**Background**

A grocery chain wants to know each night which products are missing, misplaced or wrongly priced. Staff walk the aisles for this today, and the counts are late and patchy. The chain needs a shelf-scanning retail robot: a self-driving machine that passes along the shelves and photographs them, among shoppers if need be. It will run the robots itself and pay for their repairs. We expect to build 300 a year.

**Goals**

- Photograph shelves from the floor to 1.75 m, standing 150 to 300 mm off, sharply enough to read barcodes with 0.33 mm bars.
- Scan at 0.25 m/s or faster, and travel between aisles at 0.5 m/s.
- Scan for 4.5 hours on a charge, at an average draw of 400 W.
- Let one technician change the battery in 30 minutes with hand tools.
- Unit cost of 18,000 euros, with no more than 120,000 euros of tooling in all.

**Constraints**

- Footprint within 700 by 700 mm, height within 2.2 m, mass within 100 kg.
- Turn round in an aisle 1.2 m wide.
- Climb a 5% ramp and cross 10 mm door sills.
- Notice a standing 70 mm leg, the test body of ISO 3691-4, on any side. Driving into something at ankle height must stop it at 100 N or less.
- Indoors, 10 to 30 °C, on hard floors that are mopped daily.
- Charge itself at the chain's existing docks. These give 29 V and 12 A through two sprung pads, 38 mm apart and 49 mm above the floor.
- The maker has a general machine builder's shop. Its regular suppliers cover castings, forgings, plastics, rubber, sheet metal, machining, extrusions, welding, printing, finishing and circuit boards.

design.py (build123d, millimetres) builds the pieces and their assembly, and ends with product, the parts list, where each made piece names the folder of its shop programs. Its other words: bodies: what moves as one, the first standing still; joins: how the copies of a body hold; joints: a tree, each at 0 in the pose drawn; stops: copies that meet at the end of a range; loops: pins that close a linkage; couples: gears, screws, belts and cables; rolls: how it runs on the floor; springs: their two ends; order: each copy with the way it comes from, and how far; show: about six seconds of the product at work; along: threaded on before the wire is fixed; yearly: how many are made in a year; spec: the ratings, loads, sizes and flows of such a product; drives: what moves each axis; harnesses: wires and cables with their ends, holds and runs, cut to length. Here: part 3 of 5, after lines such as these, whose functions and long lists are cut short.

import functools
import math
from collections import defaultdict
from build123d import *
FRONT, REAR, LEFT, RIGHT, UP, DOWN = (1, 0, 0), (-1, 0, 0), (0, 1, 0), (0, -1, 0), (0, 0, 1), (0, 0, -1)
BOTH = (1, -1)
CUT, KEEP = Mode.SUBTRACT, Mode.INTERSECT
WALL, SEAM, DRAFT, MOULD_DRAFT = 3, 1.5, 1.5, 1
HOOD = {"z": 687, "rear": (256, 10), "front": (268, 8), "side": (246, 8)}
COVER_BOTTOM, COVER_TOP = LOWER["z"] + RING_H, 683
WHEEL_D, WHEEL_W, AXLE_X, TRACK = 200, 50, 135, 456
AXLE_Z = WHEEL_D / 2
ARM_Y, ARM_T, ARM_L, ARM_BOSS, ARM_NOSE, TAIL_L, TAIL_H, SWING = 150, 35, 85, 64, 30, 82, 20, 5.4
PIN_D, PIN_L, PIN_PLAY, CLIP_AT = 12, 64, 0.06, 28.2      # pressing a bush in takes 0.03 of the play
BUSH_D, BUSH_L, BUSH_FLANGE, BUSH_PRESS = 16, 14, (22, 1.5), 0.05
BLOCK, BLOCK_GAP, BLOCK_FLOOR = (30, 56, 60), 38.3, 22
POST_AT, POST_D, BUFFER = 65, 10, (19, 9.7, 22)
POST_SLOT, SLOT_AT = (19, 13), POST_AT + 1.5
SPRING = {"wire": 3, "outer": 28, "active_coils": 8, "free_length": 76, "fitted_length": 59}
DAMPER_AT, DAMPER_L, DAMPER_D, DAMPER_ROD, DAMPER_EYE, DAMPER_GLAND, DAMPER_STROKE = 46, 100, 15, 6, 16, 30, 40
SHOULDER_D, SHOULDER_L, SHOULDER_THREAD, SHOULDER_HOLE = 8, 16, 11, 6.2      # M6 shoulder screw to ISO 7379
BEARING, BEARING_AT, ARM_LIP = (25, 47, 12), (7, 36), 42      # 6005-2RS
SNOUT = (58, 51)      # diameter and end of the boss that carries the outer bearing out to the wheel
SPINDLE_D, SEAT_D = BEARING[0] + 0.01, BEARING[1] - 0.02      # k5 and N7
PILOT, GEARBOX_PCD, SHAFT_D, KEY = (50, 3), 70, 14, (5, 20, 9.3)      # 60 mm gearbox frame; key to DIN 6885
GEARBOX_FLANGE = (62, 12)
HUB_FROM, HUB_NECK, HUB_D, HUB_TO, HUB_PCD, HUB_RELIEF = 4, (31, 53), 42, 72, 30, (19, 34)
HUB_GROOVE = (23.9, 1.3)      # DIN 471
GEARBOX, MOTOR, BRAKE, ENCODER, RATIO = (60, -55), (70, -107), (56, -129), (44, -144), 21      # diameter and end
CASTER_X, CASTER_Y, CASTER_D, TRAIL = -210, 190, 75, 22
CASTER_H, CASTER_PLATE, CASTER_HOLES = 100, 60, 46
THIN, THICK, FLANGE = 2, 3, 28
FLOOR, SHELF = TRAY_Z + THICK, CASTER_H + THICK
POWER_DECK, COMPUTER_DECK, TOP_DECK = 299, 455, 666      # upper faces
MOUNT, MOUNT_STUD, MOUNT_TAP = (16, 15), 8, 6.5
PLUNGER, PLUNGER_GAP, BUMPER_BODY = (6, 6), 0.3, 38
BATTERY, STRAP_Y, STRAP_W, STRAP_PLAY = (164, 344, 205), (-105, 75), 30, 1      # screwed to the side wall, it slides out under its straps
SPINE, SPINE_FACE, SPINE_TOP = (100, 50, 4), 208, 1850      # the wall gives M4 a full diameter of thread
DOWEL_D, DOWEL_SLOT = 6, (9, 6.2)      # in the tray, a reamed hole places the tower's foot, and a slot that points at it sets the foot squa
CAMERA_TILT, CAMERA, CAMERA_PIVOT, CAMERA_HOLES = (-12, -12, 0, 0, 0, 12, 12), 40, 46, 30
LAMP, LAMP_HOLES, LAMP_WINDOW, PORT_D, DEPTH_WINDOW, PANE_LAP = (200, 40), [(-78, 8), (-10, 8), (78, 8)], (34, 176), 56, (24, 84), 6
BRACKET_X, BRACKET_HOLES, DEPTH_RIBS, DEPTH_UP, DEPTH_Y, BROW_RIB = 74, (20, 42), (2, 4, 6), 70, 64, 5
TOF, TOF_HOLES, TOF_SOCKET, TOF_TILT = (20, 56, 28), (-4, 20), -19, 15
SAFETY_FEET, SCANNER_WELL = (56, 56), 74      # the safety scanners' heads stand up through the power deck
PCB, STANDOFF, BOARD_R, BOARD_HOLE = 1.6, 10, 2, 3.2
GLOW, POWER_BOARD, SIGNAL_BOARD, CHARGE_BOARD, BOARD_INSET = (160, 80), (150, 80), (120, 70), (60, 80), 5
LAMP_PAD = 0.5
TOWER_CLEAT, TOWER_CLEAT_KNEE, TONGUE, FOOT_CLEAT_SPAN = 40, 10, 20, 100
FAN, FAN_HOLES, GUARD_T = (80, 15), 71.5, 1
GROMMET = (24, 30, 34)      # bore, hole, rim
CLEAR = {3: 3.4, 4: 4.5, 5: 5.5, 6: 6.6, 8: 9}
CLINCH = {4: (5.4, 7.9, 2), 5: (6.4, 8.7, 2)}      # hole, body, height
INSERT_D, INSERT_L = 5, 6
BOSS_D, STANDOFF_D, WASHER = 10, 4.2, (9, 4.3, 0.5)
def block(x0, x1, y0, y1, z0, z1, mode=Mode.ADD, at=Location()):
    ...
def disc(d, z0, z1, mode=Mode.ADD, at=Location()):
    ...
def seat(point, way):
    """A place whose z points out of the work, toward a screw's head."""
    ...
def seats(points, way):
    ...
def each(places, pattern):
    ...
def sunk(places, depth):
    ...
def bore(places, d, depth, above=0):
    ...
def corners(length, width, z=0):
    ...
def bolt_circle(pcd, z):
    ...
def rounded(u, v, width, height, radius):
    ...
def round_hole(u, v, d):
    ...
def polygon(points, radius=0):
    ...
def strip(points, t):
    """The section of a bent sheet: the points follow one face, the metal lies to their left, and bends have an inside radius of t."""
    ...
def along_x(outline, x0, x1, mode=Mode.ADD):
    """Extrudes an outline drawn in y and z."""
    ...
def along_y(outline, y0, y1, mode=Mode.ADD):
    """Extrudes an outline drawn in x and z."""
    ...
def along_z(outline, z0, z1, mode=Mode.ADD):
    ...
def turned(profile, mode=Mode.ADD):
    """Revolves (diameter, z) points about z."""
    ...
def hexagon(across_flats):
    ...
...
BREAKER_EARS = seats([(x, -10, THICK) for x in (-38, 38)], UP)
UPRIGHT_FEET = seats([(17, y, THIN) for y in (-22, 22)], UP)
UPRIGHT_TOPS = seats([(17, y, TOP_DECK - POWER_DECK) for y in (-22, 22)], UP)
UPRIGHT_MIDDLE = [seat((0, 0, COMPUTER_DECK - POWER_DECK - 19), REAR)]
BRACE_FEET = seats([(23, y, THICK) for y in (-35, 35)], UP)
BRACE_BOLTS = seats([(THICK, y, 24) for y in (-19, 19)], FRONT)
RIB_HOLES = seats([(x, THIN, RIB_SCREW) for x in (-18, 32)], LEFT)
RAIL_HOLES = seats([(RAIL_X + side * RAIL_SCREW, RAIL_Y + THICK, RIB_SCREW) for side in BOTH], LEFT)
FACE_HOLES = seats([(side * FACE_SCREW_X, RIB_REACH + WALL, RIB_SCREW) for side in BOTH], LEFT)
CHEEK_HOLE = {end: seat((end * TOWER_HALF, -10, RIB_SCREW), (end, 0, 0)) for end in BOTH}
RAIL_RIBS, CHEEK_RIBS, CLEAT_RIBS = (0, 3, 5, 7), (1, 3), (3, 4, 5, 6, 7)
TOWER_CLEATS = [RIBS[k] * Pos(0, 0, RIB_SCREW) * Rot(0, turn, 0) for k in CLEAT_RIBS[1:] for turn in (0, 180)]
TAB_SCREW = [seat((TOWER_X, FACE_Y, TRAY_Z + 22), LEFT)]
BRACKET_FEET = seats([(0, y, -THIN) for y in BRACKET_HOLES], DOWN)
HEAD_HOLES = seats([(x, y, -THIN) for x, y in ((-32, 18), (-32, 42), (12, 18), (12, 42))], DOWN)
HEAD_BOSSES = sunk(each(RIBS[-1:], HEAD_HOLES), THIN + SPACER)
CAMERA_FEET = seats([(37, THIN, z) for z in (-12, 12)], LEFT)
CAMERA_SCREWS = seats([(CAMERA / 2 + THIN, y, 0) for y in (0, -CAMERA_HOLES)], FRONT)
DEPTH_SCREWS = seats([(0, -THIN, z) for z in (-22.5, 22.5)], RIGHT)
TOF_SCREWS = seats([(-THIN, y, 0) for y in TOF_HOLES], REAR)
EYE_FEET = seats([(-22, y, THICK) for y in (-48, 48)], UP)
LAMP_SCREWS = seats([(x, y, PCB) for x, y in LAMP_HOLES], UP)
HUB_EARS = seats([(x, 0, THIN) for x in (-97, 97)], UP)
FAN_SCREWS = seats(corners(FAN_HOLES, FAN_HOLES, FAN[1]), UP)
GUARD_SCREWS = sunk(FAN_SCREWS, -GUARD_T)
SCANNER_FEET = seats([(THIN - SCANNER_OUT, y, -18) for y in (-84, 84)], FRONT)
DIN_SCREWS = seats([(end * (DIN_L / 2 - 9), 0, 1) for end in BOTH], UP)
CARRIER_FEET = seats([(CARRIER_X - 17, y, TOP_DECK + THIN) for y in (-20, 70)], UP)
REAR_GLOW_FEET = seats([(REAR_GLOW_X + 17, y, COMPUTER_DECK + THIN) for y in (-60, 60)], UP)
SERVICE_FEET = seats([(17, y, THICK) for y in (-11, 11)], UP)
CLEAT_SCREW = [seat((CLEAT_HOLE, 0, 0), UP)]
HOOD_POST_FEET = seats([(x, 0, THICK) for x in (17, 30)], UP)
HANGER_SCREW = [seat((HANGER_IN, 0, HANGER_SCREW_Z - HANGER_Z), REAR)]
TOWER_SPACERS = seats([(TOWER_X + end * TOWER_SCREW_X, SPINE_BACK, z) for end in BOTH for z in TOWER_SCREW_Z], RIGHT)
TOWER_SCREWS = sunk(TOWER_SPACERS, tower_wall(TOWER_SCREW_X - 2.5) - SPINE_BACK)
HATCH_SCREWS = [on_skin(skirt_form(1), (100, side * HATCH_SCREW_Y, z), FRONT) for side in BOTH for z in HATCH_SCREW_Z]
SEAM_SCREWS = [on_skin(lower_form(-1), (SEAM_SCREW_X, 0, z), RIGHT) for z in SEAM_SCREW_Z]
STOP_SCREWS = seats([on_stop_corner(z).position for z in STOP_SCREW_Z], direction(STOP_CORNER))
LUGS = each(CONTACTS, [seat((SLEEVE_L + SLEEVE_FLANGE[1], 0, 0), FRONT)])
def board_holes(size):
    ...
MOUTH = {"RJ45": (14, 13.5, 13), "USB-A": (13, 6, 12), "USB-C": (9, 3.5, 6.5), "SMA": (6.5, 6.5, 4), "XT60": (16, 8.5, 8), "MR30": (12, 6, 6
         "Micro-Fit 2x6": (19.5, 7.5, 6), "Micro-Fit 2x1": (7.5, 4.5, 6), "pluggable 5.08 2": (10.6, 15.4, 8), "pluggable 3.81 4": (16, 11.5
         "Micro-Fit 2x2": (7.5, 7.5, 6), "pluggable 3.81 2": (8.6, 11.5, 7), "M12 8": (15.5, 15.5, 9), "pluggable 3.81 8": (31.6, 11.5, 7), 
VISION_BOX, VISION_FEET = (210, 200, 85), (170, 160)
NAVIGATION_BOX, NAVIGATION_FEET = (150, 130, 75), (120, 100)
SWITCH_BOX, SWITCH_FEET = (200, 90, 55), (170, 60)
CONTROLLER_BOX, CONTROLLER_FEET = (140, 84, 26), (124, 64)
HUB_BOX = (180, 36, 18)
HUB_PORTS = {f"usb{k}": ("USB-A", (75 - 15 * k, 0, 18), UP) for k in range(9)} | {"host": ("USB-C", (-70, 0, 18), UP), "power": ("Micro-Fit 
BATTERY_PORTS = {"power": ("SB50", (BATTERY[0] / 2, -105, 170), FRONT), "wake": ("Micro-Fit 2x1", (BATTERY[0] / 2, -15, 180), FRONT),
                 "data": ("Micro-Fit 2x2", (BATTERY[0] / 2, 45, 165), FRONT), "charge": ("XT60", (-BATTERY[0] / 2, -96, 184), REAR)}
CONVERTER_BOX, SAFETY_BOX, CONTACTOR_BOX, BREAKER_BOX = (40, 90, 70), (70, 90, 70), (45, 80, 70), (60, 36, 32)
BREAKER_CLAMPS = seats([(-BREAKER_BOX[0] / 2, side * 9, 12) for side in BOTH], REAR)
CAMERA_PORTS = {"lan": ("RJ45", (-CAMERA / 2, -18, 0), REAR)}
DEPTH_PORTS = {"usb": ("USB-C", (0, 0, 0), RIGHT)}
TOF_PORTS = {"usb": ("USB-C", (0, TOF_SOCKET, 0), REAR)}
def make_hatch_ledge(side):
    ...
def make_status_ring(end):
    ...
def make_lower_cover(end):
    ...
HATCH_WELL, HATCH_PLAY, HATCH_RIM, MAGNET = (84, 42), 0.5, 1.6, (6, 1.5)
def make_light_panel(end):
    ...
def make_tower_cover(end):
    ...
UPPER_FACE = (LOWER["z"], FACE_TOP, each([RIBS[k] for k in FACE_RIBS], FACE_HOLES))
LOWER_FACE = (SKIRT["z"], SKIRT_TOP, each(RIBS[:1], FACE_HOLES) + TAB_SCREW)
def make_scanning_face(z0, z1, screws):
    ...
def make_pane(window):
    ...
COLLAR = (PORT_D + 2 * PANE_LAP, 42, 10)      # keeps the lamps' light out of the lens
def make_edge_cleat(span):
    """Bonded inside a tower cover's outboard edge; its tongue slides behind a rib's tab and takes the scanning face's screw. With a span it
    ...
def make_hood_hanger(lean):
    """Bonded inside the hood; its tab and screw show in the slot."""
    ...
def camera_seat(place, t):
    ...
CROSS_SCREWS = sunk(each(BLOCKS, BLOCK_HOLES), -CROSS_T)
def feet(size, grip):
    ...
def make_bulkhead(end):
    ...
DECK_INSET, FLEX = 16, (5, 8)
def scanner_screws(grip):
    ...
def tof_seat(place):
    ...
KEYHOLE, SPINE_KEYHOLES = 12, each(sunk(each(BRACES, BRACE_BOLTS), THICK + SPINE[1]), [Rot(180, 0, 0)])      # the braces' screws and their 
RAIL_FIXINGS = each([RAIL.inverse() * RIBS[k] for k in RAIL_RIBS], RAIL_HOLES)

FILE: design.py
def make_camera_bracket():
    with BuildPart() as bracket:
        along_z(strip([(CAMERA / 2, CAMERA_PIVOT + 7), (CAMERA / 2, 0), (46, 0)], THIN), -20, 20)
        bore(CAMERA_FEET, CLEAR[4], THIN)
        pivot = Pos(0, CAMERA_PIVOT, 0)
        bore([pivot * CAMERA_SCREWS[0], *[pivot * Rot(tilt, 0, 0) * CAMERA_SCREWS[1] for tilt in sorted(set(CAMERA_TILT))]], CLEAR[3], THIN)
    return bracket.part


def make_depth_bracket():
    with BuildPart() as bracket:
        along_x(strip([(10, 0), (DEPTH_Y, 0), (DEPTH_Y, DEPTH_UP + 32)], THIN), -15, 15)
        bore(BRACKET_FEET, CLINCH[4][0], 2 * THIN)
        bore(each([Pos(0, DEPTH_Y, DEPTH_UP)], DEPTH_SCREWS), CLEAR[3], THIN)
        along_y(rounded(0, DEPTH_UP, 16, 12, 2), DEPTH_Y - 3, DEPTH_Y + 1, CUT)
    return bracket.part


def make_brow_bracket(end):
    """Tilts the sensor under a tower brow downward; the front one runs on up to the upright sensor and the forward camera."""
    section = [(end * (BRACKET_X - 10), 0), (end * BROW_ROOT, 0), (end * BROW_WEB, BROW_KNEE)] + [(BROW_WEB, FORWARD_EYE.position.Z + 16)] * (end > 0)
    with BuildPart() as bracket:
        along_y(strip(section[::end], THIN), 10, 83)
        block(-50, 50, -4, 50, -100, -20, CUT, Pos(BROW_TOF[end].position) * Rot(0, end * TOF_TILT, 0))
        bore(each([Pos(end * BRACKET_X, 0, 0)], BRACKET_FEET), CLINCH[4][0], 2 * THIN)
        tof_seat(BROW_TOF[end])
        if end > 0:
            tof_seat(UPRIGHT_TOF)
            camera_seat(FORWARD_EYE, THIN)
    return bracket.part


def make_lamp_pad():
    """Heat-conducting silicone sheet between a lamp board's copper and the rail."""
    with BuildPart() as pad:
        along_z(rounded(0, 0, *LAMP, BOARD_R), 0, LAMP_PAD)
        bore(LAMP_SCREWS, CLEAR[3], PCB)
    return pad.part


def make_board(size, holes):
    with BuildPart() as board:
        along_z(rounded(0, 0, *size, BOARD_R), 0, PCB)
        bore(holes, BOARD_HOLE, PCB)
    return board.part


# ================================================================ wheel modules; z runs outboard from the arm's inner face
def arm_outline():
    half, nose = ARM_BOSS / 2, ARM_NOSE / 2
    lean = math.atan2(half, ARM_L - half) - math.asin(nose / math.hypot(half, ARM_L - half))
    flank = [(-TAIL_L, TAIL_H / 2), (-half, TAIL_H / 2), (-half, half), (half, half), (ARM_L + nose * math.sin(lean), nose * math.cos(lean))]
    other = [(x, -y) for x, y in flank[::-1]]
    with BuildSketch() as outline:
        with BuildLine():
            Polyline(*other, *flank)
            ThreePointArc(flank[-1], (ARM_L + nose, 0), other[0])
        make_face()
        fillet(outline.vertices().filter_by(lambda v: abs(abs(v.Y) - half) < 0.01), 7)
        fillet(outline.vertices().filter_by(lambda v: abs(v.X + half) < 0.01 and abs(v.Y) < TAIL_H), 12)
        fillet(outline.vertices().group_by(Axis.X)[0], 2)
    return outline.sketch


def post_slot():
    with BuildSketch() as outline:
        SlotOverall(*POST_SLOT)
    return outline.sketch


GEARBOX_SCREWS = bolt_circle(GEARBOX_PCD, ARM_T)
WHEEL_WEB = 10
WHEEL_SCREWS = bolt_circle(HUB_PCD, HUB_TO + WHEEL_WEB)
SEAT_DEPTH = BEARING_AT[1] + BEARING[2]
LEAD_IN = 0.5
BLOCK_TAP, HUB_TAP, POST_TAP, DAMPER_TAP = 16, 12, 15, 13      # thread depths
DAMPER_HOLE = seat((-DAMPER_AT, 0, 0), DOWN)


def make_swing_arm():
    with BuildPart() as arm:
        along_z(arm_outline(), 0, ARM_T)
        disc(SNOUT[0], ARM_T, SNOUT[1])
        turned([(0, 0), (PILOT[0] + 2 * LEAD_IN, 0), (PILOT[0], LEAD_IN), PILOT, (SEAT_D + 2 * LEAD_IN, PILOT[1]), (SEAT_D, PILOT[1] + LEAD_IN),
                (SEAT_D, SEAT_DEPTH), (ARM_LIP, SEAT_DEPTH), (ARM_LIP, SNOUT[1]), (0, SNOUT[1])], CUT)
        disc(BUSH_D, 0, ARM_T, CUT, Pos(ARM_L, 0))
        chamfer(arm.edges().filter_by(GeomType.CIRCLE).filter_by(lambda e: abs(e.radius - BUSH_D / 2) < 0.01), LEAD_IN)
        bore(GEARBOX_SCREWS, CLEAR[5], ARM_T)
        along_y(Pos(-SLOT_AT, ARM_T / 2) * post_slot(), -TAIL_H, TAIL_H, CUT)
        bore([DAMPER_HOLE], 6, DAMPER_TAP)
        bore([DAMPER_HOLE], 5, DAMPER_TAP + 3)
    return arm.part


def make_pivot_block():
    with BuildPart() as body:
        Box(*BLOCK, align=(Align.CENTER, Align.CENTER, Align.MIN))
        block(-BLOCK[0], BLOCK[0], -BLOCK_GAP / 2, BLOCK_GAP / 2, BLOCK_FLOOR, BLOCK[2], CUT)
        chamfer(body.edges().filter_by(Axis.X).group_by(Axis.Z)[-1].sort_by(Axis.Y)[1:3], 1)
        bore([seat((0, BLOCK[1] / 2, AXLE_Z - FLOOR), LEFT)], PIN_D, BLOCK[1])
        chamfer(body.edges().filter_by(GeomType.CIRCLE).filter_by(lambda e: abs(e.center().Y) > BLOCK_GAP / 2 + 1), LEAD_IN)
        bore(BLOCK_HOLES, 6, THICK + BLOCK_TAP)
        bore(BLOCK_HOLES, 5, THICK + BLOCK_FLOOR)
    return body.part


CLIP_GROOVE = (9, 1.15)      # DIN 6799


def make_pivot_pin():
    with BuildPart() as pin:
        Cylinder((PIN_D - PIN_PLAY) / 2, PIN_L)
        chamfer(pin.edges().filter_by(GeomType.CIRCLE), LEAD_IN)
        for end in BOTH:
            turned([(d, end * z) for d, z in ((CLIP_GROOVE[0], CLIP_AT), (PIN_D, CLIP_AT), (PIN_D, CLIP_AT + CLIP_GROOVE[1]), (CLIP_GROOVE[0], CLIP_AT + CLIP_GROOVE[1]))], CUT)
    return pin.part


def make_pivot_bush():
    outer, (flange, thick) = BUSH_D + BUSH_PRESS, BUSH_FLANGE
    with BuildPart() as bush:
        turned([(PIN_D, -thick), (flange, -thick), (flange, 0), (outer, 0), (outer, BUSH_L - 1), (outer - 0.8, BUSH_L), (PIN_D, BUSH_L)])
    return bush.part


def make_wheel_hub():
    spindle, (groove, width) = SPINDLE_D, HUB_GROOVE
    with BuildPart() as hub:
        turned([(SHAFT_D + 2 * LEAD_IN, HUB_FROM), (spindle - 2 * LEAD_IN, HUB_FROM), (spindle, HUB_FROM + LEAD_IN),
                (spindle, BEARING_AT[0] - width), (groove, BEARING_AT[0] - width), (groove, BEARING_AT[0]), (spindle, BEARING_AT[0]),
                (spindle, SEAT_DEPTH), (HUB_NECK[0], SEAT_DEPTH), HUB_NECK, (HUB_D, HUB_NECK[1]), (HUB_D, HUB_TO - LEAD_IN), (HUB_D - 2 * LEAD_IN, HUB_TO),
                (HUB_RELIEF[0], HUB_TO), HUB_RELIEF, (SHAFT_D, HUB_RELIEF[1]), (SHAFT_D, HUB_FROM + LEAD_IN)])
        block(0, KEY[2], -KEY[0] / 2, KEY[0] / 2, HUB_FROM, HUB_TO, CUT)
        bore(WHEEL_SCREWS, 5, WHEEL_WEB + HUB_TAP)
        bore(WHEEL_SCREWS, 4.2, WHEEL_WEB + HUB_TAP + 2.7)
    return hub.part


OUTER_SPACER = (BEARING[1] - 0.1, ARM_LIP, BEARING_AT[1] - BEARING_AT[0] - BEARING[2])      # outside, bore, length
INNER_SPACER = (29, 25.1, OUTER_SPACER[2])
CLAMP_RING = (*OUTER_SPACER[:2], BEARING_AT[0] - PILOT[1])


def make_ring(outside, inside, length):
    with BuildPart() as ring:
        disc(outside, 0, length)
        disc(inside, 0, length, CUT)
    return ring.part


POST_ENDS = [seat((0, 0, 0), DOWN), seat((0, 0, POST_L), UP)]


def make_spring_post():
    with BuildPart() as post:
        disc(POST_D, 0, POST_L)
        chamfer(post.edges().filter_by(GeomType.CIRCLE), LEAD_IN)
        bore(POST_ENDS, 6, POST_TAP)
        bore(POST_ENDS, 5, POST_TAP + 3)
    return post.part


# ================================================================ pieces that share a model
def make_left_hatch_ledge():
    return make_hatch_ledge(1)


def make_right_hatch_ledge():
    return make_hatch_ledge(-1)


def make_front_status_ring():
    return make_status_ring(1)


def make_rear_status_ring():
    return make_status_ring(-1)


def make_front_cover():
    return make_lower_cover(1)


def make_rear_cover():
    return make_lower_cover(-1)


def make_front_light_panel():
    return make_light_panel(1)


def make_rear_light_panel():
    return make_light_panel(-1)


def make_front_tower_cover():
    return make_tower_cover(1)


def make_rear_tower_cover():
    return make_tower_cover(-1)


def make_upper_scanning_face():
    return make_scanning_face(*UPPER_FACE)


def make_lower_scanning_face():
    return make_scanning_face(*LOWER_FACE)


def make_lamp_pane():
    return make_pane(LAMP_WINDOW)


def make_depth_pane():
    return make_pane(DEPTH_WINDOW)


def make_lens_collar():
    return make_ring(*COLLAR)


def make_hanger():
    return make_hood_hanger(HOOD["side"][1])


def make_front_hanger():
    return make_hood_hanger(HOOD["front"][1])


def make_rear_hanger():
    return make_hood_hanger(HOOD["rear"][1])


def make_front_bulkhead():
    return make_bulkhead(1)


def make_rear_bulkhead():
    return make_bulkhead(-1)


def make_front_brow_bracket():
    return make_brow_bracket(1)


def make_rear_brow_bracket():
    return make_brow_bracket(-1)


def make_power_board():
    return make_board(POWER_BOARD, board_holes(POWER_BOARD))


def make_signal_board():
    return make_board(SIGNAL_BOARD, board_holes(SIGNAL_BOARD))


def make_charge_board():
    return make_board(CHARGE_BOARD, board_holes(CHARGE_BOARD))


def make_tower_cleat():
    return make_edge_cleat(0)


def make_foot_cleat():
    return make_edge_cleat(FOOT_CLEAT_SPAN)


def make_lamp_board():
    return make_board(LAMP, LAMP_SCREWS)


def make_glow_board():
    return make_board(GLOW, board_holes(GLOW))


def make_outer_spacer():
    return make_ring(*OUTER_SPACER)


def make_inner_spacer():
    return make_ring(*INNER_SPACER)


def make_clamp_ring():
    return make_ring(*CLAMP_RING)


def make_spring_cap():
    return make_ring(34, CLEAR[6], THICK)


def make_spring():
    return make_ring(SPRING["outer"], SPRING["outer"] - 2 * SPRING["wire"], SPRING["fitted_length"])


# ================================================================ bought units
MOTOR_SHAFT = 8


def make_gearbox_case():
    with BuildPart() as case:
        turned([(15, PILOT[1]), (PILOT[0] - 0.04, PILOT[1]), (PILOT[0] - 0.04, 0), (GEARBOX[0], 0), GEARBOX, (46, GEARBOX[1]), (46, -14), (15, -14), (15, -11), (26.06, -11), (26.06, -2), (15, -2)])
        along_z(rounded(0, 0, GEARBOX_FLANGE[0], GEARBOX_FLANGE[0], 7) - round_hole(0, 0, PILOT[0]), -GEARBOX_FLANGE[1], 0)
        bore(sunk(GEARBOX_SCREWS, ARM_T), 5, GEARBOX_FLANGE[1])
    return case.part


def make_gearbox_output():
    with BuildPart() as output:
        turned([(0, 31), (SHAFT_D - 1, 31), (SHAFT_D - 0.02, 30.5), (SHAFT_D - 0.02, PILOT[1]), (14.94, PILOT[1]), (14.94, -2.05), (26, -2.05), (26, -10.95), (14.94, -10.95),
                (14.94, -14.1), (44, -14.1), (44, -24), (0, -24)])
        with Locations(Pos(0, 0, -38)), PolarLocations(14.2, 3):
            Cylinder(8.4, 28)
        along_x(rounded(0, 18, KEY[0], KEY[1], 2.4), 4, 10, CUT)
    return output.part


def make_key():
    with BuildPart() as key:
        along_x(rounded(0, 18, KEY[0], KEY[1], 2.4), 4, 4 + KEY[0])
    return key.part


def make_gearbox_sun():
    with BuildPart() as sun:
        disc(11, GEARBOX[1] + 1, -25)
        disc(MOTOR_SHAFT, GEARBOX[1], -36, CUT)
    return sun.part


def make_motor_stator():
    with BuildPart() as stator:
        disc(MOTOR[0], MOTOR[1], GEARBOX[1])
        chamfer(stator.edges().filter_by(GeomType.CIRCLE), 2)
        disc(41, MOTOR[1], GEARBOX[1] - 6, CUT)
        disc(MOTOR_SHAFT + 0.06, MOTOR[1], GEARBOX[1], CUT)
    return stator.part


def make_motor_rotor():
    with BuildPart() as rotor:
        disc(MOTOR_SHAFT, ENCODER[1] + 4, -36)
        disc(40, MOTOR[1] + 0.2, GEARBOX[1] - 6.2)
    return rotor.part


def make_brake_body():
    with BuildPart() as brake:
        disc(BRAKE[0], BRAKE[1], MOTOR[1])
        disc(14, 0, 9, at=seat((1 - BRAKE[0] / 2, 0, BRAKE[1] + 14), REAR))      # knob of the hand release
        disc(40, BRAKE[1], BRAKE[1] + 6, CUT)
        disc(MOTOR_SHAFT + 0.06, BRAKE[1], MOTOR[1], CUT)
    return brake.part


def make_encoder_case():
    with BuildPart() as case:
        disc(ENCODER[0], ENCODER[1], BRAKE[1])
        disc(32, ENCODER[1] + 2, BRAKE[1], CUT)
    return case.part


PISTON = (12, 54, 60)      # diameter, from, to


def damper_eye(z):
    along_y(round_hole(0, z, DAMPER_EYE), 0.1 - SHOULDER_L / 2, SHOULDER_L / 2 - 0.1)
    along_y(round_hole(0, z, SHOULDER_D + 0.04), -SHOULDER_L, SHOULDER_L, CUT)


def make_damper_tube():
    with BuildPart() as tube:
        disc(DAMPER_D, DAMPER_GLAND, DAMPER_L - 6)
        disc(PISTON[0] + 0.06, PISTON[1] - DAMPER_STROKE / 2, PISTON[2] + DAMPER_STROKE / 2, CUT)
        disc(DAMPER_ROD + 0.06, 0, PISTON[1], CUT)
        damper_eye(DAMPER_L)
    return tube.part


def make_damper_rod():
    with BuildPart() as rod:
        disc(DAMPER_ROD, 0, PISTON[1])
        disc(*PISTON)
        damper_eye(0)
    return rod.part


WHEEL_MID, RIM_D = TRACK / 2 - ARM_Y, 130


def make_wheel_centre():
    near, far, web = WHEEL_MID - WHEEL_W / 2 + 1, WHEEL_MID + WHEEL_W / 2 - 1, HUB_TO + WHEEL_WEB
    with BuildPart() as centre:
        turned([(12, HUB_TO), (HUB_D + 0.05, HUB_TO), (HUB_D + 0.05, HUB_TO - 5), (56, HUB_TO - 5), (76, web - 6), (RIM_D - 12, web - 6), (RIM_D - 8, near),
                (RIM_D, near), (RIM_D, far), (RIM_D - 8, far), (RIM_D - 12, web), (12, web)])
        bore(WHEEL_SCREWS, CLEAR[5], WHEEL_WEB)
    return centre.part


def make_tyre():
    with BuildPart() as tyre:
        disc(WHEEL_D, WHEEL_MID - WHEEL_W / 2, WHEEL_MID + WHEEL_W / 2)
        fillet(tyre.edges().filter_by(GeomType.CIRCLE), 15)
        disc(RIM_D, 0, TRACK, CUT)
    return tyre.part


CASTER_AXLE = Pos(-TRAIL, 0, CASTER_D / 2 - CASTER_H) * Rot(90, 0, 0)


def make_caster_plate():
    with BuildPart() as plate:
        along_z(rounded(0, 0, CASTER_PLATE, CASTER_PLATE, 6), -THICK, 0)
        disc(44, -9, -THICK)
        disc(12, -17, -9)
        bore(seats(corners(CASTER_HOLES, CASTER_HOLES), UP), CLEAR[6], THICK)
    return plate.part


def make_caster_fork():
    axle = CASTER_AXLE.position
    with BuildPart() as fork:
        disc(44, -20, -9.05)
        along_y(polygon([(18, -14), (-20, -14), (axle.X - 12, axle.Z - 10), (axle.X + 10, axle.Z - 10)], 4), -4.8, 4.8)
        disc(12.1, -17.1, 0, CUT)
        disc(8.1, -10, 10, CUT, CASTER_AXLE)
    return fork.part


def make_caster_wheel():
    with BuildPart() as wheels:
        for side in BOTH:
            disc(CASTER_D, side * 5, side * 22)
        fillet(wheels.edges().filter_by(GeomType.CIRCLE), 5)
        disc(8, -5, 5)
    return wheels.part


def port_place(port):
    """A socket's mouth: z out of it, x along its row of pins."""
    _, at, out = port
    return Plane(at, x_dir=LEFT if out[0] else FRONT, z_dir=out).location


def sockets(ports, turn=0):
    for port in ports.values():
        wide, high, deep = MOUTH[port[0]]
        mouth = port_place(port) * Rot(0, 0, turn)
        block(-wide / 2, wide / 2, -high / 2, high / 2, -deep, 0, CUT, mouth)
        block(-0.35 * wide, 0.35 * wide, -0.5, 0.5, -deep, -1, at=mouth)      # the contacts


def make_case(size, foot_pattern, ports, fins=0):
    with BuildPart() as case:
        along_z(rounded(0, 0, *size[:2], 3), 0, size[2])
        if fins:
            with Locations((0, 0, size[2])), GridLocations((size[0] - 10) / fins, 0, fins, 1):
                Box((size[0] - 10) / fins - 4, size[1], 20, mode=CUT)
            block(10 - foot_pattern[0] / 2, foot_pattern[0] / 2 - 10, -size[1], size[1], 0, 4, CUT)
        bore(feet(foot_pattern, 0), 4, 8)
        sockets(ports)
    return case.part


def make_battery():
    with BuildPart() as battery:
        along_y(rounded(0, BATTERY[2] / 2, BATTERY[0], BATTERY[2], 6), -BATTERY[1] / 2, BATTERY[1] / 2)
        bore(sunk(BATTERY_SCREWS, THIN), 6, 12)
        sockets(BATTERY_PORTS)
    return battery.part


def make_din_rail():      # 35 x 7.5 top hat to EN 60715
    half = [(13.5, 0), (13.5, 6.5), (17.5, 6.5), (17.5, 7.5), (12.5, 7.5), (12.5, 1)]
    with BuildPart() as rail:
        along_x(polygon(half + [(-y, z) for y, z in half[::-1]]), -DIN_L / 2, DIN_L / 2)
        bore(DIN_SCREWS, CLEAR[4], 1)
    return rail.part


def terminals(size):
    """The line and load clamps of a contactor."""
    return [seat((0, side * size[1] / 2, 28), (0, side, 0)) for side in BOTH]


def make_rail_clip(wide, long, high):
    with BuildPart() as clip:
        block(-wide / 2, wide / 2, -long / 2, long / 2, -4, high)
        along_x(polygon([(17.6, 0), (17.6, -1.05), (17, -1.05), (18, -4), (-18, -4), (-17, -1.05), (-17.6, -1.05), (-17.6, 0)]), -wide, wide, CUT)
    return clip.part


def make_rail_module(size, ports=None):
    wide, long, high = size
    with BuildPart() as module:
        add(make_rail_clip(*size))
        if ports:
            sockets(ports)
        else:
            for side in BOTH:
                block(-wide, wide, side * 23, side * long, high - 20, high, CUT)
            bore(terminals(size), 6, 10)
    return module.part


def make_breaker():
    long, wide, high = BREAKER_BOX
    with BuildPart() as breaker:
        along_z(rounded(0, 0, long + 30, wide, 3), 0, THICK)
        along_z(rounded(0, 0, long, wide, 3), 0, high)
        along_z(rounded(8, 0, 8, 14, 2), high, high + 12)      # lever
        bore(BREAKER_EARS, CLEAR[4], THICK)
        bore(BREAKER_CLAMPS, 7.5, 12)
    return breaker.part


def make_shelf_camera():
    with BuildPart() as camera:
        along_y(rounded(0, 0, CAMERA, CAMERA, 3), 5 - CAMERA, 5)
        lens = seat((0, 5, 0), LEFT)
        disc(25.4, 0, 6, at=lens)      # C mount
        disc(29, 6, 34, at=lens)
        disc(22, 32, 34, CUT, lens)
        bore(sunk(CAMERA_SCREWS, THIN), 3, 6)
        sockets(CAMERA_PORTS)
    return camera.part


def make_depth_camera():
    with BuildPart() as camera:
        along_y(rounded(0, 0, 25, 90, 10), 0, 25)
        bore(seats([(0, 25, z) for z in (-28, 0, 28)], LEFT), 11, 1)
        bore(sunk(DEPTH_SCREWS, THIN), 3, 6)
        sockets(DEPTH_PORTS)
    return camera.part


def make_tof_sensor():
    with BuildPart() as sensor:
        along_x(rounded(0, 0, *TOF[1:], 5), 0, TOF[0])
        bore(seats([(TOF[0], y, 0) for y in (-8, 8)], FRONT), 12, 1)
        bore(sunk(TOF_SCREWS, THIN), 3, 6)
        sockets(TOF_PORTS)
    return sensor.part


def make_scanner(size, ports, screws, d):
    side, high, head = size
    with BuildPart() as scanner:
        along_z(rounded(0, 0, side, side, 5), 0, high - head)
        turned([(0, high - head), (side - 8, high - head), (side - 14, high), (0, high)])
        bore(screws, d, 8)
        sockets(ports)
    return scanner.part


def make_barrel(head, length, lens=0):
    """A camera, ranger, antenna or switch on an M12 x 1 barrel."""
    with BuildPart() as unit:
        disc(head, 0, length)
        chamfer(unit.edges().sort_by(Axis.Z)[-1], 2)
        disc(EYE_BARREL[0], -EYE_BARREL[1], 0)
        if lens:
            disc(lens, length - 1, length, CUT)
            disc(EYE_PEG[0], -EYE_PEG[1], 0, at=EYE_PEG_AT[0])
    return unit.part


BUMPER_NECK = PLUNGER[0] / 2 - PLUNGER[1]


def make_bumper_switch():
    with BuildPart() as switch:
        disc(PLUNGER[0], BUMPER_NECK, PLUNGER[0] / 2)
        fillet(switch.edges().sort_by(Axis.Z)[-1], PLUNGER[0] / 2 - 0.1)
        disc(EYE_BARREL[0], BUMPER_NECK - BUMPER_BODY, BUMPER_NECK)
    return switch.part


def make_skirt_mount():
    with BuildPart() as mount:
        disc(MOUNT[0], 0, MOUNT[1])
        disc(5, -MOUNT_STUD, 0)
        disc(5, MOUNT[1] - MOUNT_TAP, MOUNT[1], CUT)
    return mount.part


def make_usb_hub():
    with BuildPart() as hub:
        along_z(rounded(0, 0, *HUB_BOX[:2], 2), 0, HUB_BOX[2])
        along_z(rounded(0, 0, HUB_BOX[0] + 26, 20, 3), 0, THIN)
        bore(HUB_EARS, CLEAR[4], THIN)
        sockets(HUB_PORTS, 90)
    return hub.part


def make_fan():
    with BuildPart() as fan:
        along_z(rounded(0, 0, FAN[0], FAN[0], 4), 0, FAN[1])
        disc(FAN[0] - 4, 0, FAN[1], CUT)
        disc(30, 0, FAN[1] - 1)
        with Locations((0, 0, 1)), PolarLocations(26, 4):
            Box(26, 3, 2)
        with Locations((0, 0, 8)), PolarLocations(24, 7):
            Box(24, 13, 1.2, rotation=(35, 0, 0))
        bore(FAN_SCREWS, CLEAR[4], FAN[1])
    return fan.part


def make_fan_guard():
    with BuildPart() as guard:
        with BuildSketch():
            RectangleRounded(FAN[0], FAN[0], 4)
            for radius in range(38, 10, -7):
                Circle(radius, mode=CUT)
                Circle(radius - 5.5)
            for turn in (45, -45):
                Rectangle(FAN[0], 2, rotation=turn)
        extrude(amount=GUARD_T)
        bore(sunk(GUARD_SCREWS, FAN[1]), CLEAR[4], GUARD_T)
    return guard.part

def make_magnet():
    with BuildPart() as magnet:
        disc(MAGNET[0], 0, MAGNET[1])
    return magnet.part


def make_stop_button():
    with BuildPart() as button:
        turned([(0, -14), (22, -14), (22, 0), (28, 0), (28, 8), (18, 10), (18, 16), (32, 17), (32, 24), (24, 28), (0, 29)])
        block(-1.5, 1.5, 0, 12.7, -WALL, 0)
    return button.part


def make_stop_contacts():
    with BuildPart() as contacts:
        along_z(rounded(0, 0, 30, 30, 8), -WALL - 36, -WALL)
        disc(22, -16, 0, CUT)
    return contacts.part


def make_ring_light():
    """Side-emitting LED flex along the power deck's edge."""
    with BuildPart() as flex:
        for end in BOTH:
            along_z(half_plan(end, POWER_DECK, DECK_INSET), POWER_DECK, POWER_DECK + FLEX[1])
        for end in BOTH:
            along_z(half_plan(end, POWER_DECK, DECK_INSET + FLEX[0]), POWER_DECK, POWER_DECK + FLEX[1], CUT)
        along_z(tower_gap(40), 0, COVER_TOP, CUT)
    return flex.part


def make_grommet(t):
    inside, hole, rim = GROMMET
    with BuildPart() as grommet:
        turned([(inside + 2, 2), (rim, 2), (rim, 0), (hole, 0), (hole, -t), (hole + 1.6, -t), (hole - 1, -t - 2), (inside + 2, -t - 2), (inside, -t), (inside, 0)])
    return grommet.part


def make_button_screw(d, length):
    head, high, key = {3: (5.7, 1.65, 2), 4: (7.6, 2.2, 2.5), 5: (9.5, 2.75, 3), 6: (10.5, 3.3, 4)}[d]
    with BuildPart() as screw:
        with BuildSketch(Plane.XZ):
            with BuildLine():
                Polyline((0.4 * d, high), (0, high), (0, -length), (d / 2, -length), (d / 2, 0), (head / 2, 0), (head / 2, 0.15 * high))
                RadiusArc((head / 2, 0.15 * high), (0.4 * d, high), -0.6 * head)
            make_face()
        revolve(axis=Axis.Z)
        along_z(hexagon(key), 0.4 * high, high, CUT)
    return screw.part


def make_flange_screw(d, length):      # ISO 7380-2
    flange, thick = {4: (9.4, 0.8), 5: (11.8, 1)}[d]
    with BuildPart() as screw:
        add(make_button_screw(d, length))
        disc(flange, 0, thick)
    return screw.part


def make_shoulder_screw():
    with BuildPart() as screw:
        disc(13, 0, 5.5)
        disc(SHOULDER_D - 0.03, -SHOULDER_L, 0)
        disc(6, -SHOULDER_L - SHOULDER_THREAD, -SHOULDER_L)
        along_z(hexagon(4), 2.2, 5.5, CUT)
    return screw.part


def make_cap_screw(d, length):
    head, key = {5: (8.5, 4), 6: (10, 5), 8: (13, 6)}[d]
    with BuildPart() as screw:
        disc(head, 0, d)
        disc(d, -length, 0)
        along_z(hexagon(key), 0.45 * d, d, CUT)
    return screw.part


def make_nut(d, across_flats, high):
    with BuildPart() as nut:
        along_z(hexagon(across_flats), 0, high)
        disc(d, 0, high, CUT)
    return nut.part


def make_lock_nut():
    with BuildPart() as nut:
        add(make_nut(6, 10, 5.2))
        turned([(6, 5.2), (9.4, 5.2), (8, 7), (6, 7)])
    return nut.part


def make_clinch_nut(d):
    hole, body, high = CLINCH[d]
    with BuildPart() as nut:
        turned([(d, -0.9), (hole, -0.9), (hole, 0), (body, 0), (body, high), (d, high)])
    return nut.part


def make_insert():
    with BuildPart() as insert:
        turned([(4, 0), (INSERT_D, 0), (INSERT_D, -INSERT_L), (4, -INSERT_L)])
    return insert.part


def make_hex_spacer(d, length):
    with BuildPart() as spacer:
        along_z(hexagon(d + 3), 0, length)
        disc(d, -7, 0)
        disc(d, length - 10, length, CUT)
    return spacer.part


def make_dowel():
    with BuildPart() as dowel:
        disc(DOWEL_D, 0, 16)
        chamfer(dowel.edges().filter_by(GeomType.CIRCLE), 0.6)
    return dowel.part


def make_clip(outside, groove, thick, mouth):
    with BuildPart() as clip:
        add(make_ring(outside, groove, thick))
        block(0, outside, -mouth / 2, mouth / 2, 0, thick, CUT)
    return clip.part


# ================================================================ fasteners and the order of assembly
# Screws into metal are set with medium thread locker, but for those of the covers and the charging contacts
HARDWARE, PRESSED, JOINS = defaultdict(list), defaultdict(list), []


def numbered(name, count):
    return [f"{name}-{k + 1}" for k in range(count)]


def listed(vector):
    return [round(v, 5) + 0.0 for v in vector]


def fit(name, places, travel=20, *then):
    """Adds copies of a standard part, and gives the steps that bring each in along its axis; then: further moves that lead out into the open."""
    steps = {}
    for place in places:
        HARDWARE[name].append(place)
        way = listed(direction(place))
        steps.setdefault(str(way), moved([], [listed(direction(place) * travel), *map(list, then)] if then else tuple(way), travel))["put"].append(f"{name}-{len(HARDWARE[name])}")
    return list(steps.values())


def copies_of(steps):
    return [copy for step in steps for copy in step["put"]]


def join(copies, host, how):
    JOINS.extend([copy, host, how] for copy in copies)


def press_in(host, name, places):
    steps = fit(name, places, 12)
    PRESSED[host] += steps
    join(copies_of(steps), host, "press")


def clinch(host, d, screws, grip):
    press_in(host, f"Clinch nut M{d}", each(sunk(screws, grip), [Rot(180, 0, 0)]))


def standoffs(host, board, size):
    press_in(host, "Standoff", sunk(each([board], board_holes(size)), PCB + STANDOFF))


def moved(copies, way, travel):
    if way is None:
        return {"put": copies}
    return {"put": copies, "path": way} if isinstance(way, list) else {"put": copies, "from": listed(way), "travel": travel}


def group(name, steps, way=None, travel=60):
    return [{"group": name, "steps": steps}, moved(["@" + name], way, travel)]


def put(copies, way=None, travel=60):
    """Brings in one copy with the nuts that are pressed into it, or several plain ones."""
    if isinstance(copies, list):
        return [moved(copies, way, travel)]
    if way is None or not PRESSED[copies]:
        return [moved([copies], way, travel), *PRESSED[copies]]
    return group(copies + " with its nuts", put(copies), way, travel)


def bond(copies, host, way, travel=30):
    join(copies if isinstance(copies, list) else [copies], host, "glue")
    return put(copies, way, travel)


def bond_each(name, places, picks, host):
    return [step for k in picks for step in bond(f"{name}-{k + 1}", host, direction(places[k], FRONT))]


def grommets(host, end=0):
    steps = fit("Bulkhead grommet", BULKHEAD_WAYS[end]) if end else fit("Grommet", GROMMETS[host])
    join(copies_of(steps), host, "snap")
    return steps


TRAY, EYES = "Chassis tray-1", [*numbered("Flush camera", 3), "Top camera-1", *numbered("Navigation camera", 3)]
clinch(TRAY, 5, DOCK_SCREWS, 2 * THICK)
clinch(TRAY, 5, each(STRAPS, STRAP_HOLES) + BULKHEAD_FEET[1] + WALL_FEET, THIN + THICK)
clinch(TRAY, 4, TAB_SCREW, WALL + THICK)
clinch("Front bulkhead-1", 5, BULKHEAD_TOPS[1] + each(DAMPER_BRACKETS, DAMPER_FEET), THICK + THIN)
clinch("Front bulkhead-1", 4, each(SAFETY_SCANNERS[:1], SCANNER_FEET), 2 * THIN)
clinch("Front bulkhead-1", 4, each([BREAKER], BREAKER_EARS), THICK + THIN)
clinch("Rear bulkhead-1", 5, BULKHEAD_TOPS[-1], THICK + THIN)
clinch("Rear bulkhead-1", 4, each(SAFETY_SCANNERS[1:], SCANNER_FEET), 2 * THIN)
clinch("Power deck-1", 5, sunk(each(UPRIGHTS, UPRIGHT_FEET), THIN) + sunk(each(BRACES[:1], BRACE_FEET), THICK), THICK)
clinch("Power deck-1", 4, each([DIN_RAIL], DIN_SCREWS), 1 + THICK)
clinch("Power deck-1", 4, each([DECK_HANGER], DECK_HANGER_FEET), THIN + THICK)
standoffs("Power deck-1", POWER_PLACE, POWER_BOARD)
standoffs("Power deck-1", SIGNAL_PLACE, SIGNAL_BOARD)
standoffs("Rear bulkhead-1", CHARGE_PLACE, CHARGE_BOARD)
standoffs("Hood carrier-1", GLOWS[0], GLOW)
standoffs("Rear light bracket-1", GLOWS[1], GLOW)
clinch("Computer deck-1", 5, each(UPRIGHTS, UPRIGHT_MIDDLE), THIN + THICK)
clinch("Computer deck-1", 4, REAR_GLOW_FEET, THIN + THICK)
clinch("Top deck-1", 5, sunk(each(BRACES[1:], BRACE_FEET), THICK) + sunk(each(TOP_CLEATS, CLEAT_SCREW) + CARRIER_FEET, THIN), THICK)
clinch("Top deck-1", 4, sunk(each(HOOD_POSTS, HOOD_POST_FEET) + each([SERVICE], SERVICE_FEET), THICK) + sunk(each(FANS[1:], FAN_SCREWS[::3]), FAN[1]), THICK)
for n, upright in enumerate(UPRIGHTS, 1):
    clinch(f"Upright-{n}", 5, each([upright], UPRIGHT_TOPS), THICK + THIN)
for n, hanger in enumerate(HANGERS, 1):
    clinch(f"Hood post-{n}", 4, each([hanger], HANGER_SCREW), 2 * THICK)
clinch("Deck hanger-1", 5, WALL_TOPS, 2 * THIN)
clinch("Front bulkhead-1", 5, BULKHEAD_MOUNTS[1], THIN)
clinch("Rear bulkhead-1", 5, BULKHEAD_MOUNTS[-1], THIN)
clinch("Side wall-1", 5, WALL_MOUNTS, THIN)
for n, bracket in enumerate(EYE_BRACKETS, 1):
    clinch(f"Eye bracket-{n}", 4, each([bracket], EYE_FEET), THICK + THIN)
for n, bracket in enumerate(DEPTH_BRACKETS, 1):
    clinch(f"Depth bracket-{n}", 4, each([bracket], BRACKET_FEET), 2 * THIN)
BROW_FEET = {end: each([RIBS[BROW_RIB] * Pos(end * BRACKET_X, 0, 0)], BRACKET_FEET) for end in BOTH}
clinch("Front brow bracket-1", 4, BROW_FEET[1], 2 * THIN)
clinch("Rear brow bracket-1", 4, BROW_FEET[-1], 2 * THIN)
for picks, holes in ((RAIL_RIBS, RAIL_HOLES), ((0, 1), FACE_HOLES), (CHEEK_RIBS, CHEEK_HOLE.values())):
    for n in picks:
        clinch(f"Tower rib-{n + 1}", 4, each([RIBS[n]], holes), THICK + THIN)
EDGE_CLEATS = numbered("Foot cleat", 2) + numbered("Tower cleat", len(TOWER_CLEATS))      # front and rear in turn
for cleat, screw in zip(EDGE_CLEATS, each([RIBS[k] for k in CLEAT_RIBS], FACE_HOLES)):
    clinch(cleat, 4, [screw], WALL + 2 * THIN)
press_in("Left hatch ledge-1", "Insert", sunk(HATCH_SCREWS[:2], WALL + 0.2))
press_in("Right hatch ledge-1", "Insert", sunk(HATCH_SCREWS[2:], WALL + 0.2))
press_in("Seam strip-1", "Insert", sunk(SEAM_SCREWS, WALL + 0.2))
press_in("Stop holder-1", "Insert", sunk(STOP_SCREWS, WALL + 0.2))
press_in("Top housing-1", "Insert", HEAD_BOSSES)

GEARMOTOR = ("Gearbox case", "Gearbox output", "Gearbox sun", "Motor stator", "Motor rotor", "Brake", "Encoder")
GEARBOX_FIXED = [fit("Cap screw M5x45", each([drive], GEARBOX_SCREWS), 50) for drive in DRIVES]
WHEEL_FIXED = [fit("Cap screw M5x20", each([drive], WHEEL_SCREWS), 50) for drive in DRIVES]


def wheel_module(n):
    out, post = direction(DRIVES[n - 1]), POSTS[n - 1]
    first, second = 2 * n - 1, 2 * n
    join([f"Pivot bush-{first}", f"Pivot bush-{second}", f"Bearing outer ring-{first}", f"Bearing outer ring-{second}"], f"Swing arm-{n}", "press")
    join([f"Bearing inner ring-{first}", f"Bearing inner ring-{second}"], f"Wheel hub-{n}", "press")
    join([f"Buffer-{3 * n - k}" for k in range(3)], f"Spring post-{n}", "press")
    return [
        *put(f"Pivot block-{n}", UP), *fit("Screw M6x25", CROSS_SCREWS[4 * n - 4:4 * n]),
        *put(f"Spring post-{n}", UP), *fit("Screw M6x16", [POST_SCREWS[n - 1]]), *put(f"Buffer-{3 * n - 2}", UP, 130),
        *group(f"wheel module {n}", [
            *put(f"Swing arm-{n}"), *put(f"Pivot bush-{first}", -out), *put(f"Pivot bush-{second}", out),
            *put([f"Bearing outer ring-{second}", f"Bearing inner ring-{second}"], -out), *put(f"Outer spacer-{n}", -out), *put(f"Inner spacer-{n}", -out),
            *put([f"Bearing outer ring-{first}", f"Bearing inner ring-{first}"], -out),
            *put(f"Wheel hub-{n}", out), *put(f"Circlip-{n}", -out), *put(f"Clamp ring-{n}", -out),
            *group(f"gear motor {n}", [*put([f"{part}-{n}" for part in GEARMOTOR]), *put(f"Key-{n}", REAR)], -out), *GEARBOX_FIXED[n - 1],
            *put([f"Wheel centre-{n}", f"Tyre-{n}"], out), *WHEEL_FIXED[n - 1]], UP, 200),
        *put(f"Pivot pin-{n}", -out, 70), *put([f"E-clip-{first}", f"E-clip-{second}"], REAR, 40),
        *put(f"Buffer-{3 * n - 1}", UP), *put(f"Buffer-{3 * n}", UP), *put(f"Spring-{n}", UP, 80), *put(f"Spring cap-{n}", UP),
        *fit("Screw M6x16", [post * Pos(0, 0, POST_L + THICK)])]


def nutted_pins(places):
    """Shoulder screws through 3 mm sheet, with lock nuts behind it."""
    return [*fit("Shoulder screw", places, 30), *fit("Lock nut M6", each(sunk(places, SHOULDER_L + THICK), [Rot(180, 0, 0)]), 12)]


def camera_module(n):
    return [*group(f"camera module {n}", [*put(f"Camera bracket-{n}"), *put(f"Shelf camera-{n}", REAR), *fit("Screw M3x6", each([CAMERAS[n - 1]], CAMERA_SCREWS))], LEFT, 120),
            *fit("Screw M4x8", each([ROWS[n - 1]], CAMERA_FEET))]


def depth_module(n):
    return [*group(f"depth module {n}", [*put(f"Depth bracket-{n}"), *put(f"Depth camera-{n}", LEFT), *fit("Screw M3x6", each([DEPTH_CAMERAS[n - 1]], DEPTH_SCREWS))], LEFT, 120),
            *fit("Screw M4x8", each([DEPTH_BRACKETS[n - 1]], BRACKET_FEET), 12)]


def tof_fitted(n):
    return [*put(f"ToF sensor-{n}", direction(TOFS[n - 1], FRONT)), *fit("Screw M3x6", each([TOFS[n - 1]], TOF_SCREWS), 10)]


def barrel(copy, place, grip, *then):
    return [*put(copy, direction(place)), *fit("Barrel nut", each(sunk([place], grip), [Rot(180, 0, 0)]), 20, *then)]


def bumper_switch(n):
    """Set to the skirt between two nuts."""
    place = BUMPER_SEATS[n - 1]
    return [*group(f"bumper switch {n}", [*put(f"Bumper switch-{n}"), *fit("Barrel nut", [place], 40)], direction(place)),
            *fit("Barrel nut", each(sunk([place], THICK), [Rot(180, 0, 0)]), 30)]


def scanner(copy, place, grip):
    return [*put(copy, UP), *fit("Screw M3x8", each([place], scanner_screws(grip)))]


def low_scanner(n):
    place = SAFETY_SCANNERS[n - 1]
    return [*group(f"low scanner {n}", [*put(f"Scanner bracket-{n}"), *unit(f"Safety scanner-{n}", place, SAFETY_FEET, THIN)], direction(place, FRONT)),
            *fit("Screw M4x8", each([place], SCANNER_FEET))]


def glow_fitted(n):
    return [*put(f"Glow board-{n}", direction(GLOWS[n - 1])), *fit("Screw M3x6", each([GLOWS[n - 1]], board_holes(GLOW)))]


def unit(copy, place, pattern, grip):
    return [*put(copy, direction(place), 120), *fit("Screw M4x8", each([place], feet(pattern, grip)))]


def skirt_half(host, picks, way, extras=()):
    return [*group(host + " complete", [*put(host), *bond_each("Skirt cleat", SKIRT_CLEATS, picks, host), *extras], way, 400),
            *[step for k in picks for step in fit("Flange screw M5x8", each([SKIRT_CLEATS[k]], SKIRT_SCREW), 70, listed(direction(SKIRT_CLEATS[k], REAR) * 200))]]


def tower_cover(host, n, way):
    return group(host + " complete", [*put(host), *bond(f"Vent-{n}", host, LEFT), *[step for cleat in EDGE_CLEATS[n - 1::2] for step in bond(cleat, host, -Vector(way))]], way, 400)


def glazed(host, rows):
    steps = [*put(host), *bond([f"{pane}-{n}" for pane in ("Lamp pane", "Camera pane") for n in rows], host, RIGHT)]
    return steps + [step for n in rows for step in bond(f"Lens collar-{n}", f"Camera pane-{n}", RIGHT)]


MODULES, MAGNETS = ["Light converter-1", "Safety relay-1", "Contactor-1"], numbered("Magnet", 8)
join(MODULES + numbered("End stop", 2), "DIN rail-1", "snap")
join(["Hatch frame-1"], "Hood-1", "glue")
ORDER = [
    # running gear
    *put(TRAY), *grommets(TRAY), *bumper_switch(1), *put(numbered("Caster pad", 2), UP), *fit("Screw M6x12", PAD_SCREWS),
    *[step for n in (1, 2) for step in put([f"Caster plate-{n}", f"Caster fork-{n}", f"Caster wheel-{n}"], DOWN)], *fit("Screw M6x12", CASTER_SCREWS, 14),
    *group("charging block", [
        *put("Dock bracket-1"), *barrel(EYES[6], NUTTED_EYES[2], THICK), *bumper_switch(2), *put("Charging block-1", REAR), *fit("Screw M4x16", each([DOCK], DOCK_BLOCK_HOLES)),
        *put(numbered("Charging contact", 2), REAR), *put(numbered("Contact sleeve", 2), FRONT, 20), *fit("Spring washer", LUGS),
        *fit("Screw M4x16", sunk(LUGS, -WASHER[2]))], DOWN), *fit("Screw M5x10", DOCK_SCREWS),
    *put("Cross plate-1", DOWN, 30), *wheel_module(1), *wheel_module(2),
    # base
    *group("tower foot", [*put("Tower foot-1"), *put(numbered("Dowel", 2), DOWN)], UP, 160), *fit("Cap screw M8x16", each([FOOT_PLACE], FOOT_HOLES)),
    *put(numbered("Battery strap", 2), UP, 220), *fit("Screw M5x10", each(STRAPS, STRAP_HOLES)),
    *group("front bulkhead", [
        *put("Front bulkhead-1"), *grommets("Front bulkhead-1", 1), *fit("Skirt mount", BULKHEAD_MOUNTS[1], 40),
        *unit("Motor controller-1", CONTROLLER, CONTROLLER_FEET, THIN), *low_scanner(1),
        *put("Breaker-1", FRONT), *fit("Screw M4x8", each([BREAKER], BREAKER_EARS)),
        *put(numbered("Damper bracket", 2), REAR), *fit("Screw M5x10", each(DAMPER_BRACKETS, DAMPER_FEET))], UP, 260),
    *group("rear bulkhead", [
        *put("Rear bulkhead-1"), *grommets("Rear bulkhead-1", -1), *fit("Skirt mount", BULKHEAD_MOUNTS[-1], 40), *low_scanner(2),
        *put("Charge board-1", REAR), *fit("Screw M3x6", each([CHARGE_PLACE], board_holes(CHARGE_BOARD)))], UP, 200),
    *fit("Screw M5x10", BULKHEAD_FEET[1], 260), *fit("Flange screw M5x8", BULKHEAD_FEET[-1]),
    *[step for n in (1, 2) for step in put([f"Damper tube-{n}", f"Damper rod-{n}"], UP, 220)],
    *fit("Shoulder screw", sunk(each(DRIVES, [DAMPER_HOLE]), -SHOULDER_L), 30), *nutted_pins(sunk(DAMPER_BRACKETS, -SHOULDER_L)),
    # decks
    *group("power deck", [
        *put("Power deck-1"), *grommets("Power deck-1"), *put("DIN rail-1", UP), *fit("Screw M4x8", each([DIN_RAIL], DIN_SCREWS)), *nutted_pins(PEGS),
        *put("Deck hanger-1", DOWN), *fit("Screw M4x8", each([DECK_HANGER], DECK_HANGER_FEET)),
        *put(["Power board-1", "Signal board-1"], UP, 90), *fit("Screw M3x6", each([POWER_PLACE], board_holes(POWER_BOARD)) + each([SIGNAL_PLACE], board_holes(SIGNAL_BOARD))),
        *bond("Ring light-1", "Power deck-1", UP)], UP),
    *fit("Screw M5x10", BULKHEAD_TOPS[1] + BULKHEAD_TOPS[-1]),
    *[step for copy in numbered("Upright", 4) for step in put(copy, UP, 100)], *put("Spine brace-1", UP, 100),
    *fit("Screw M5x10", each(UPRIGHTS, UPRIGHT_FEET), 120, (450, 0, 0)), *fit("Screw M5x10", each(BRACES[:1], BRACE_FEET), 100),
    *[step for copies in (MODULES, numbered("End stop", 2)) for step in put(copies, [[0, 0, 120], [50, 0, 0], [0, 0, 280]])],
    *group("computer deck", [
        *put("Computer deck-1"), *grommets("Computer deck-1"), *put("Rear light bracket-1", UP), *fit("Screw M4x8", REAR_GLOW_FEET), *glow_fitted(2),
        *unit("Vision computer-1", VISION, VISION_FEET, THICK), *unit("Navigation computer-1", NAVIGATION, NAVIGATION_FEET, THICK)], FRONT, 520),
    *fit("Screw M5x10", each(UPRIGHTS, UPRIGHT_MIDDLE)),
    *group("top deck", [
        *put("Top deck-1"), *grommets("Top deck-1"), *scanner("Laser scanner-1", UPPER_SCANNER, THICK), *unit("Ethernet switch-1", SWITCH, SWITCH_FEET, THICK),
        *[step for n in (1, 2) for step in group(f"brow sensor {n}", [*put(f"Eye bracket-{n}"), *tof_fitted(n)], DOWN)],
        *[step for copy in numbered("Hood post", 4) for step in put(copy, UP)], *put("Service bracket-1", UP),
        *fit("Screw M4x8", each(EYE_BRACKETS, EYE_FEET)), *fit("Screw M4x10", each(HOOD_POSTS, HOOD_POST_FEET) + each([SERVICE], SERVICE_FEET)),
        *barrel("Reset button-1", RESET_BUTTON, THICK), *barrel("Main switch-1", MAIN_SWITCH, THICK), *barrel("Release switch-1", RELEASE_SWITCH, THICK),
        *barrel("Antenna-1", ANTENNAS[0], THICK), *barrel("Antenna-2", ANTENNAS[1], THICK),
        *put(["Fan-2", "Fan-3"], UP), *put(["Fan guard-2", "Fan guard-3"], UP), *fit("Screw M4x22", each(FANS[1:], GUARD_SCREWS[::3]), 30),
        *group("hood carrier", [*put("Hood carrier-1"), *glow_fitted(1), *barrel(EYES[5], NUTTED_EYES[1], THIN)], UP, 150),
        *put("Spine brace-2", DOWN), *fit("Screw M5x10", CARRIER_FEET + each(BRACES[1:], BRACE_FEET))], UP, 100),
    *fit("Screw M5x10", each(UPRIGHTS, UPRIGHT_TOPS)),
    # tower
    *group("tower", [
        *put("Spine-1"), *[step for copy in numbered("Tower rib", len(RIBS)) for step in put(copy, LEFT)], *fit("Screw M4x8", each(RIBS, RIB_HOLES)),
        *[step for n in range(1, 8) for step in camera_module(n)], *[step for n in range(1, 4) for step in depth_module(n)],
        *group("front tower sensors", [*put("Front brow bracket-1"), *tof_fitted(3), *tof_fitted(5), *barrel(EYES[4], NUTTED_EYES[0], THIN)], LEFT, 120),
        *group("rear tower sensor", [*put("Rear brow bracket-1"), *tof_fitted(4)], LEFT, 120), *fit("Screw M4x8", BROW_FEET[1] + BROW_FEET[-1], 40, (0, 120, 0)),
        *put("Light rail-1", LEFT), *fit("Screw M4x8", each([RAIL], RAIL_FIXINGS)),
        *bond(numbered("Lamp pad", 7), "Light rail-1", LEFT), *put(numbered("Lamp board", 7), LEFT), *fit("Screw M3x8", each(LAMPS, LAMP_SCREWS)),
        *put("USB hub-1", FRONT, 100), *fit("Screw M4x8", each([USB_HUB], HUB_EARS)),
        *put("Fan-1", RIGHT), *put("Fan guard-1", RIGHT), *fit("Screw M4x22", each(FANS[:1], GUARD_SCREWS), 30), *fit("Cover spacer", TOWER_SPACERS)], [[0, 0, 50], [0, 250, 0]]),
    *fit("Cap screw M8x20", each([FOOT_PLACE], PLUG_HOLES), 120),
    *fit("Cap screw M6x16", sunk(SPINE_KEYHOLES, SPINE[1] - SPINE[2]), 200), *fit("Lock nut M6", each(BRACES, BRACE_BOLTS)),
    # battery
    *group("battery drawer", [
        *put("Side wall-1"), *fit("Skirt mount", WALL_MOUNTS, 40), *put("Battery-1", LEFT), *fit("Screw M6x12", each([BATTERY_PLACE], BATTERY_SCREWS))], RIGHT, 420),
    *fit("Screw M5x10", WALL_FEET + WALL_TOPS),
    # covers
    *tower_cover("Front tower cover-1", 1, FRONT), *tower_cover("Rear tower cover-1", 2, REAR), *fit("Screw M4x10", TOWER_SCREWS),
    *put("Tower cheek-1", LEFT, 130), *put("Tower cheek-2", LEFT, 130), *fit("Screw M4x8", each([RIBS[k] for k in CHEEK_RIBS], CHEEK_HOLE.values()), 12),
    *group("top module", [
        *put("Top housing-1"), *[step for k in (2, 1, 3, 0) for step in barrel(EYES[k], HEAD_EYES[k], WALL, (0, 0, -140))],
        *barrel("Laser ranger-1", RANGER, WALL, (0, 0, -140)), *fit("Cover spacer", HEAD_BOSSES)], UP), *fit("Screw M4x8", each(RIBS[-1:], HEAD_HOLES), 30, (15, 0, 0)),
    *skirt_half("Front skirt-1", range(3), FRONT, [
        *bond("Skirt scoop-1", "Front skirt-1", LEFT), *bond("Left hatch ledge-1", "Front skirt-1", REAR), *bond("Right hatch ledge-1", "Front skirt-1", REAR, 12),
        *bond("Skirt cheek-1", "Front skirt-1", REAR), *bond("Wheel guard-1", "Front skirt-1", RIGHT), *bond("Wheel guard-2", "Front skirt-1", LEFT)]),
    *skirt_half("Rear skirt-1", range(3, 6), REAR, bond("Skirt cheek-2", "Rear skirt-1", FRONT)),
    *put("Skirt hatch-1", FRONT, 80), *fit("Screw M4x10", sunk(HATCH_SCREWS, -0.04)),
    *group("front cover", [
        *put("Front cover-1"), *bond("Front status ring-1", "Front cover-1", DOWN), *bond("Seam strip-1", "Front cover-1", LEFT),
        *bond_each("Cover cleat", TOP_CLEATS, (0, 1), "Front cover-1"), *bond_each("Cover fork", FORKS, (0, 1), "Front cover-1")], FRONT, 400),
    *fit("Flange screw M5x10", each(TOP_CLEATS[:2], CLEAT_SCREW), 60),

    *group("rear cover", [
        *put("Rear cover-1"), *bond("Rear status ring-1", "Rear cover-1", DOWN), *bond("Rear light panel-1", "Rear cover-1", FRONT),
        *group("stop button", [*put("Stop holder-1"), *put("Stop button-1", direction(STOP_BUTTON)), *put("Stop contacts-1", direction(STOP_BUTTON, DOWN))], direction(STOP_CORNER, DOWN)),
        *fit("Screw M4x10", STOP_SCREWS), *bond_each("Cover cleat", TOP_CLEATS, (2, 3), "Rear cover-1"), *bond_each("Cover fork", FORKS, (2, 3), "Rear cover-1")], REAR, 400),
    *fit("Flange screw M5x10", each(TOP_CLEATS[2:], CLEAT_SCREW), 60), *fit("Screw M4x10", SEAM_SCREWS),
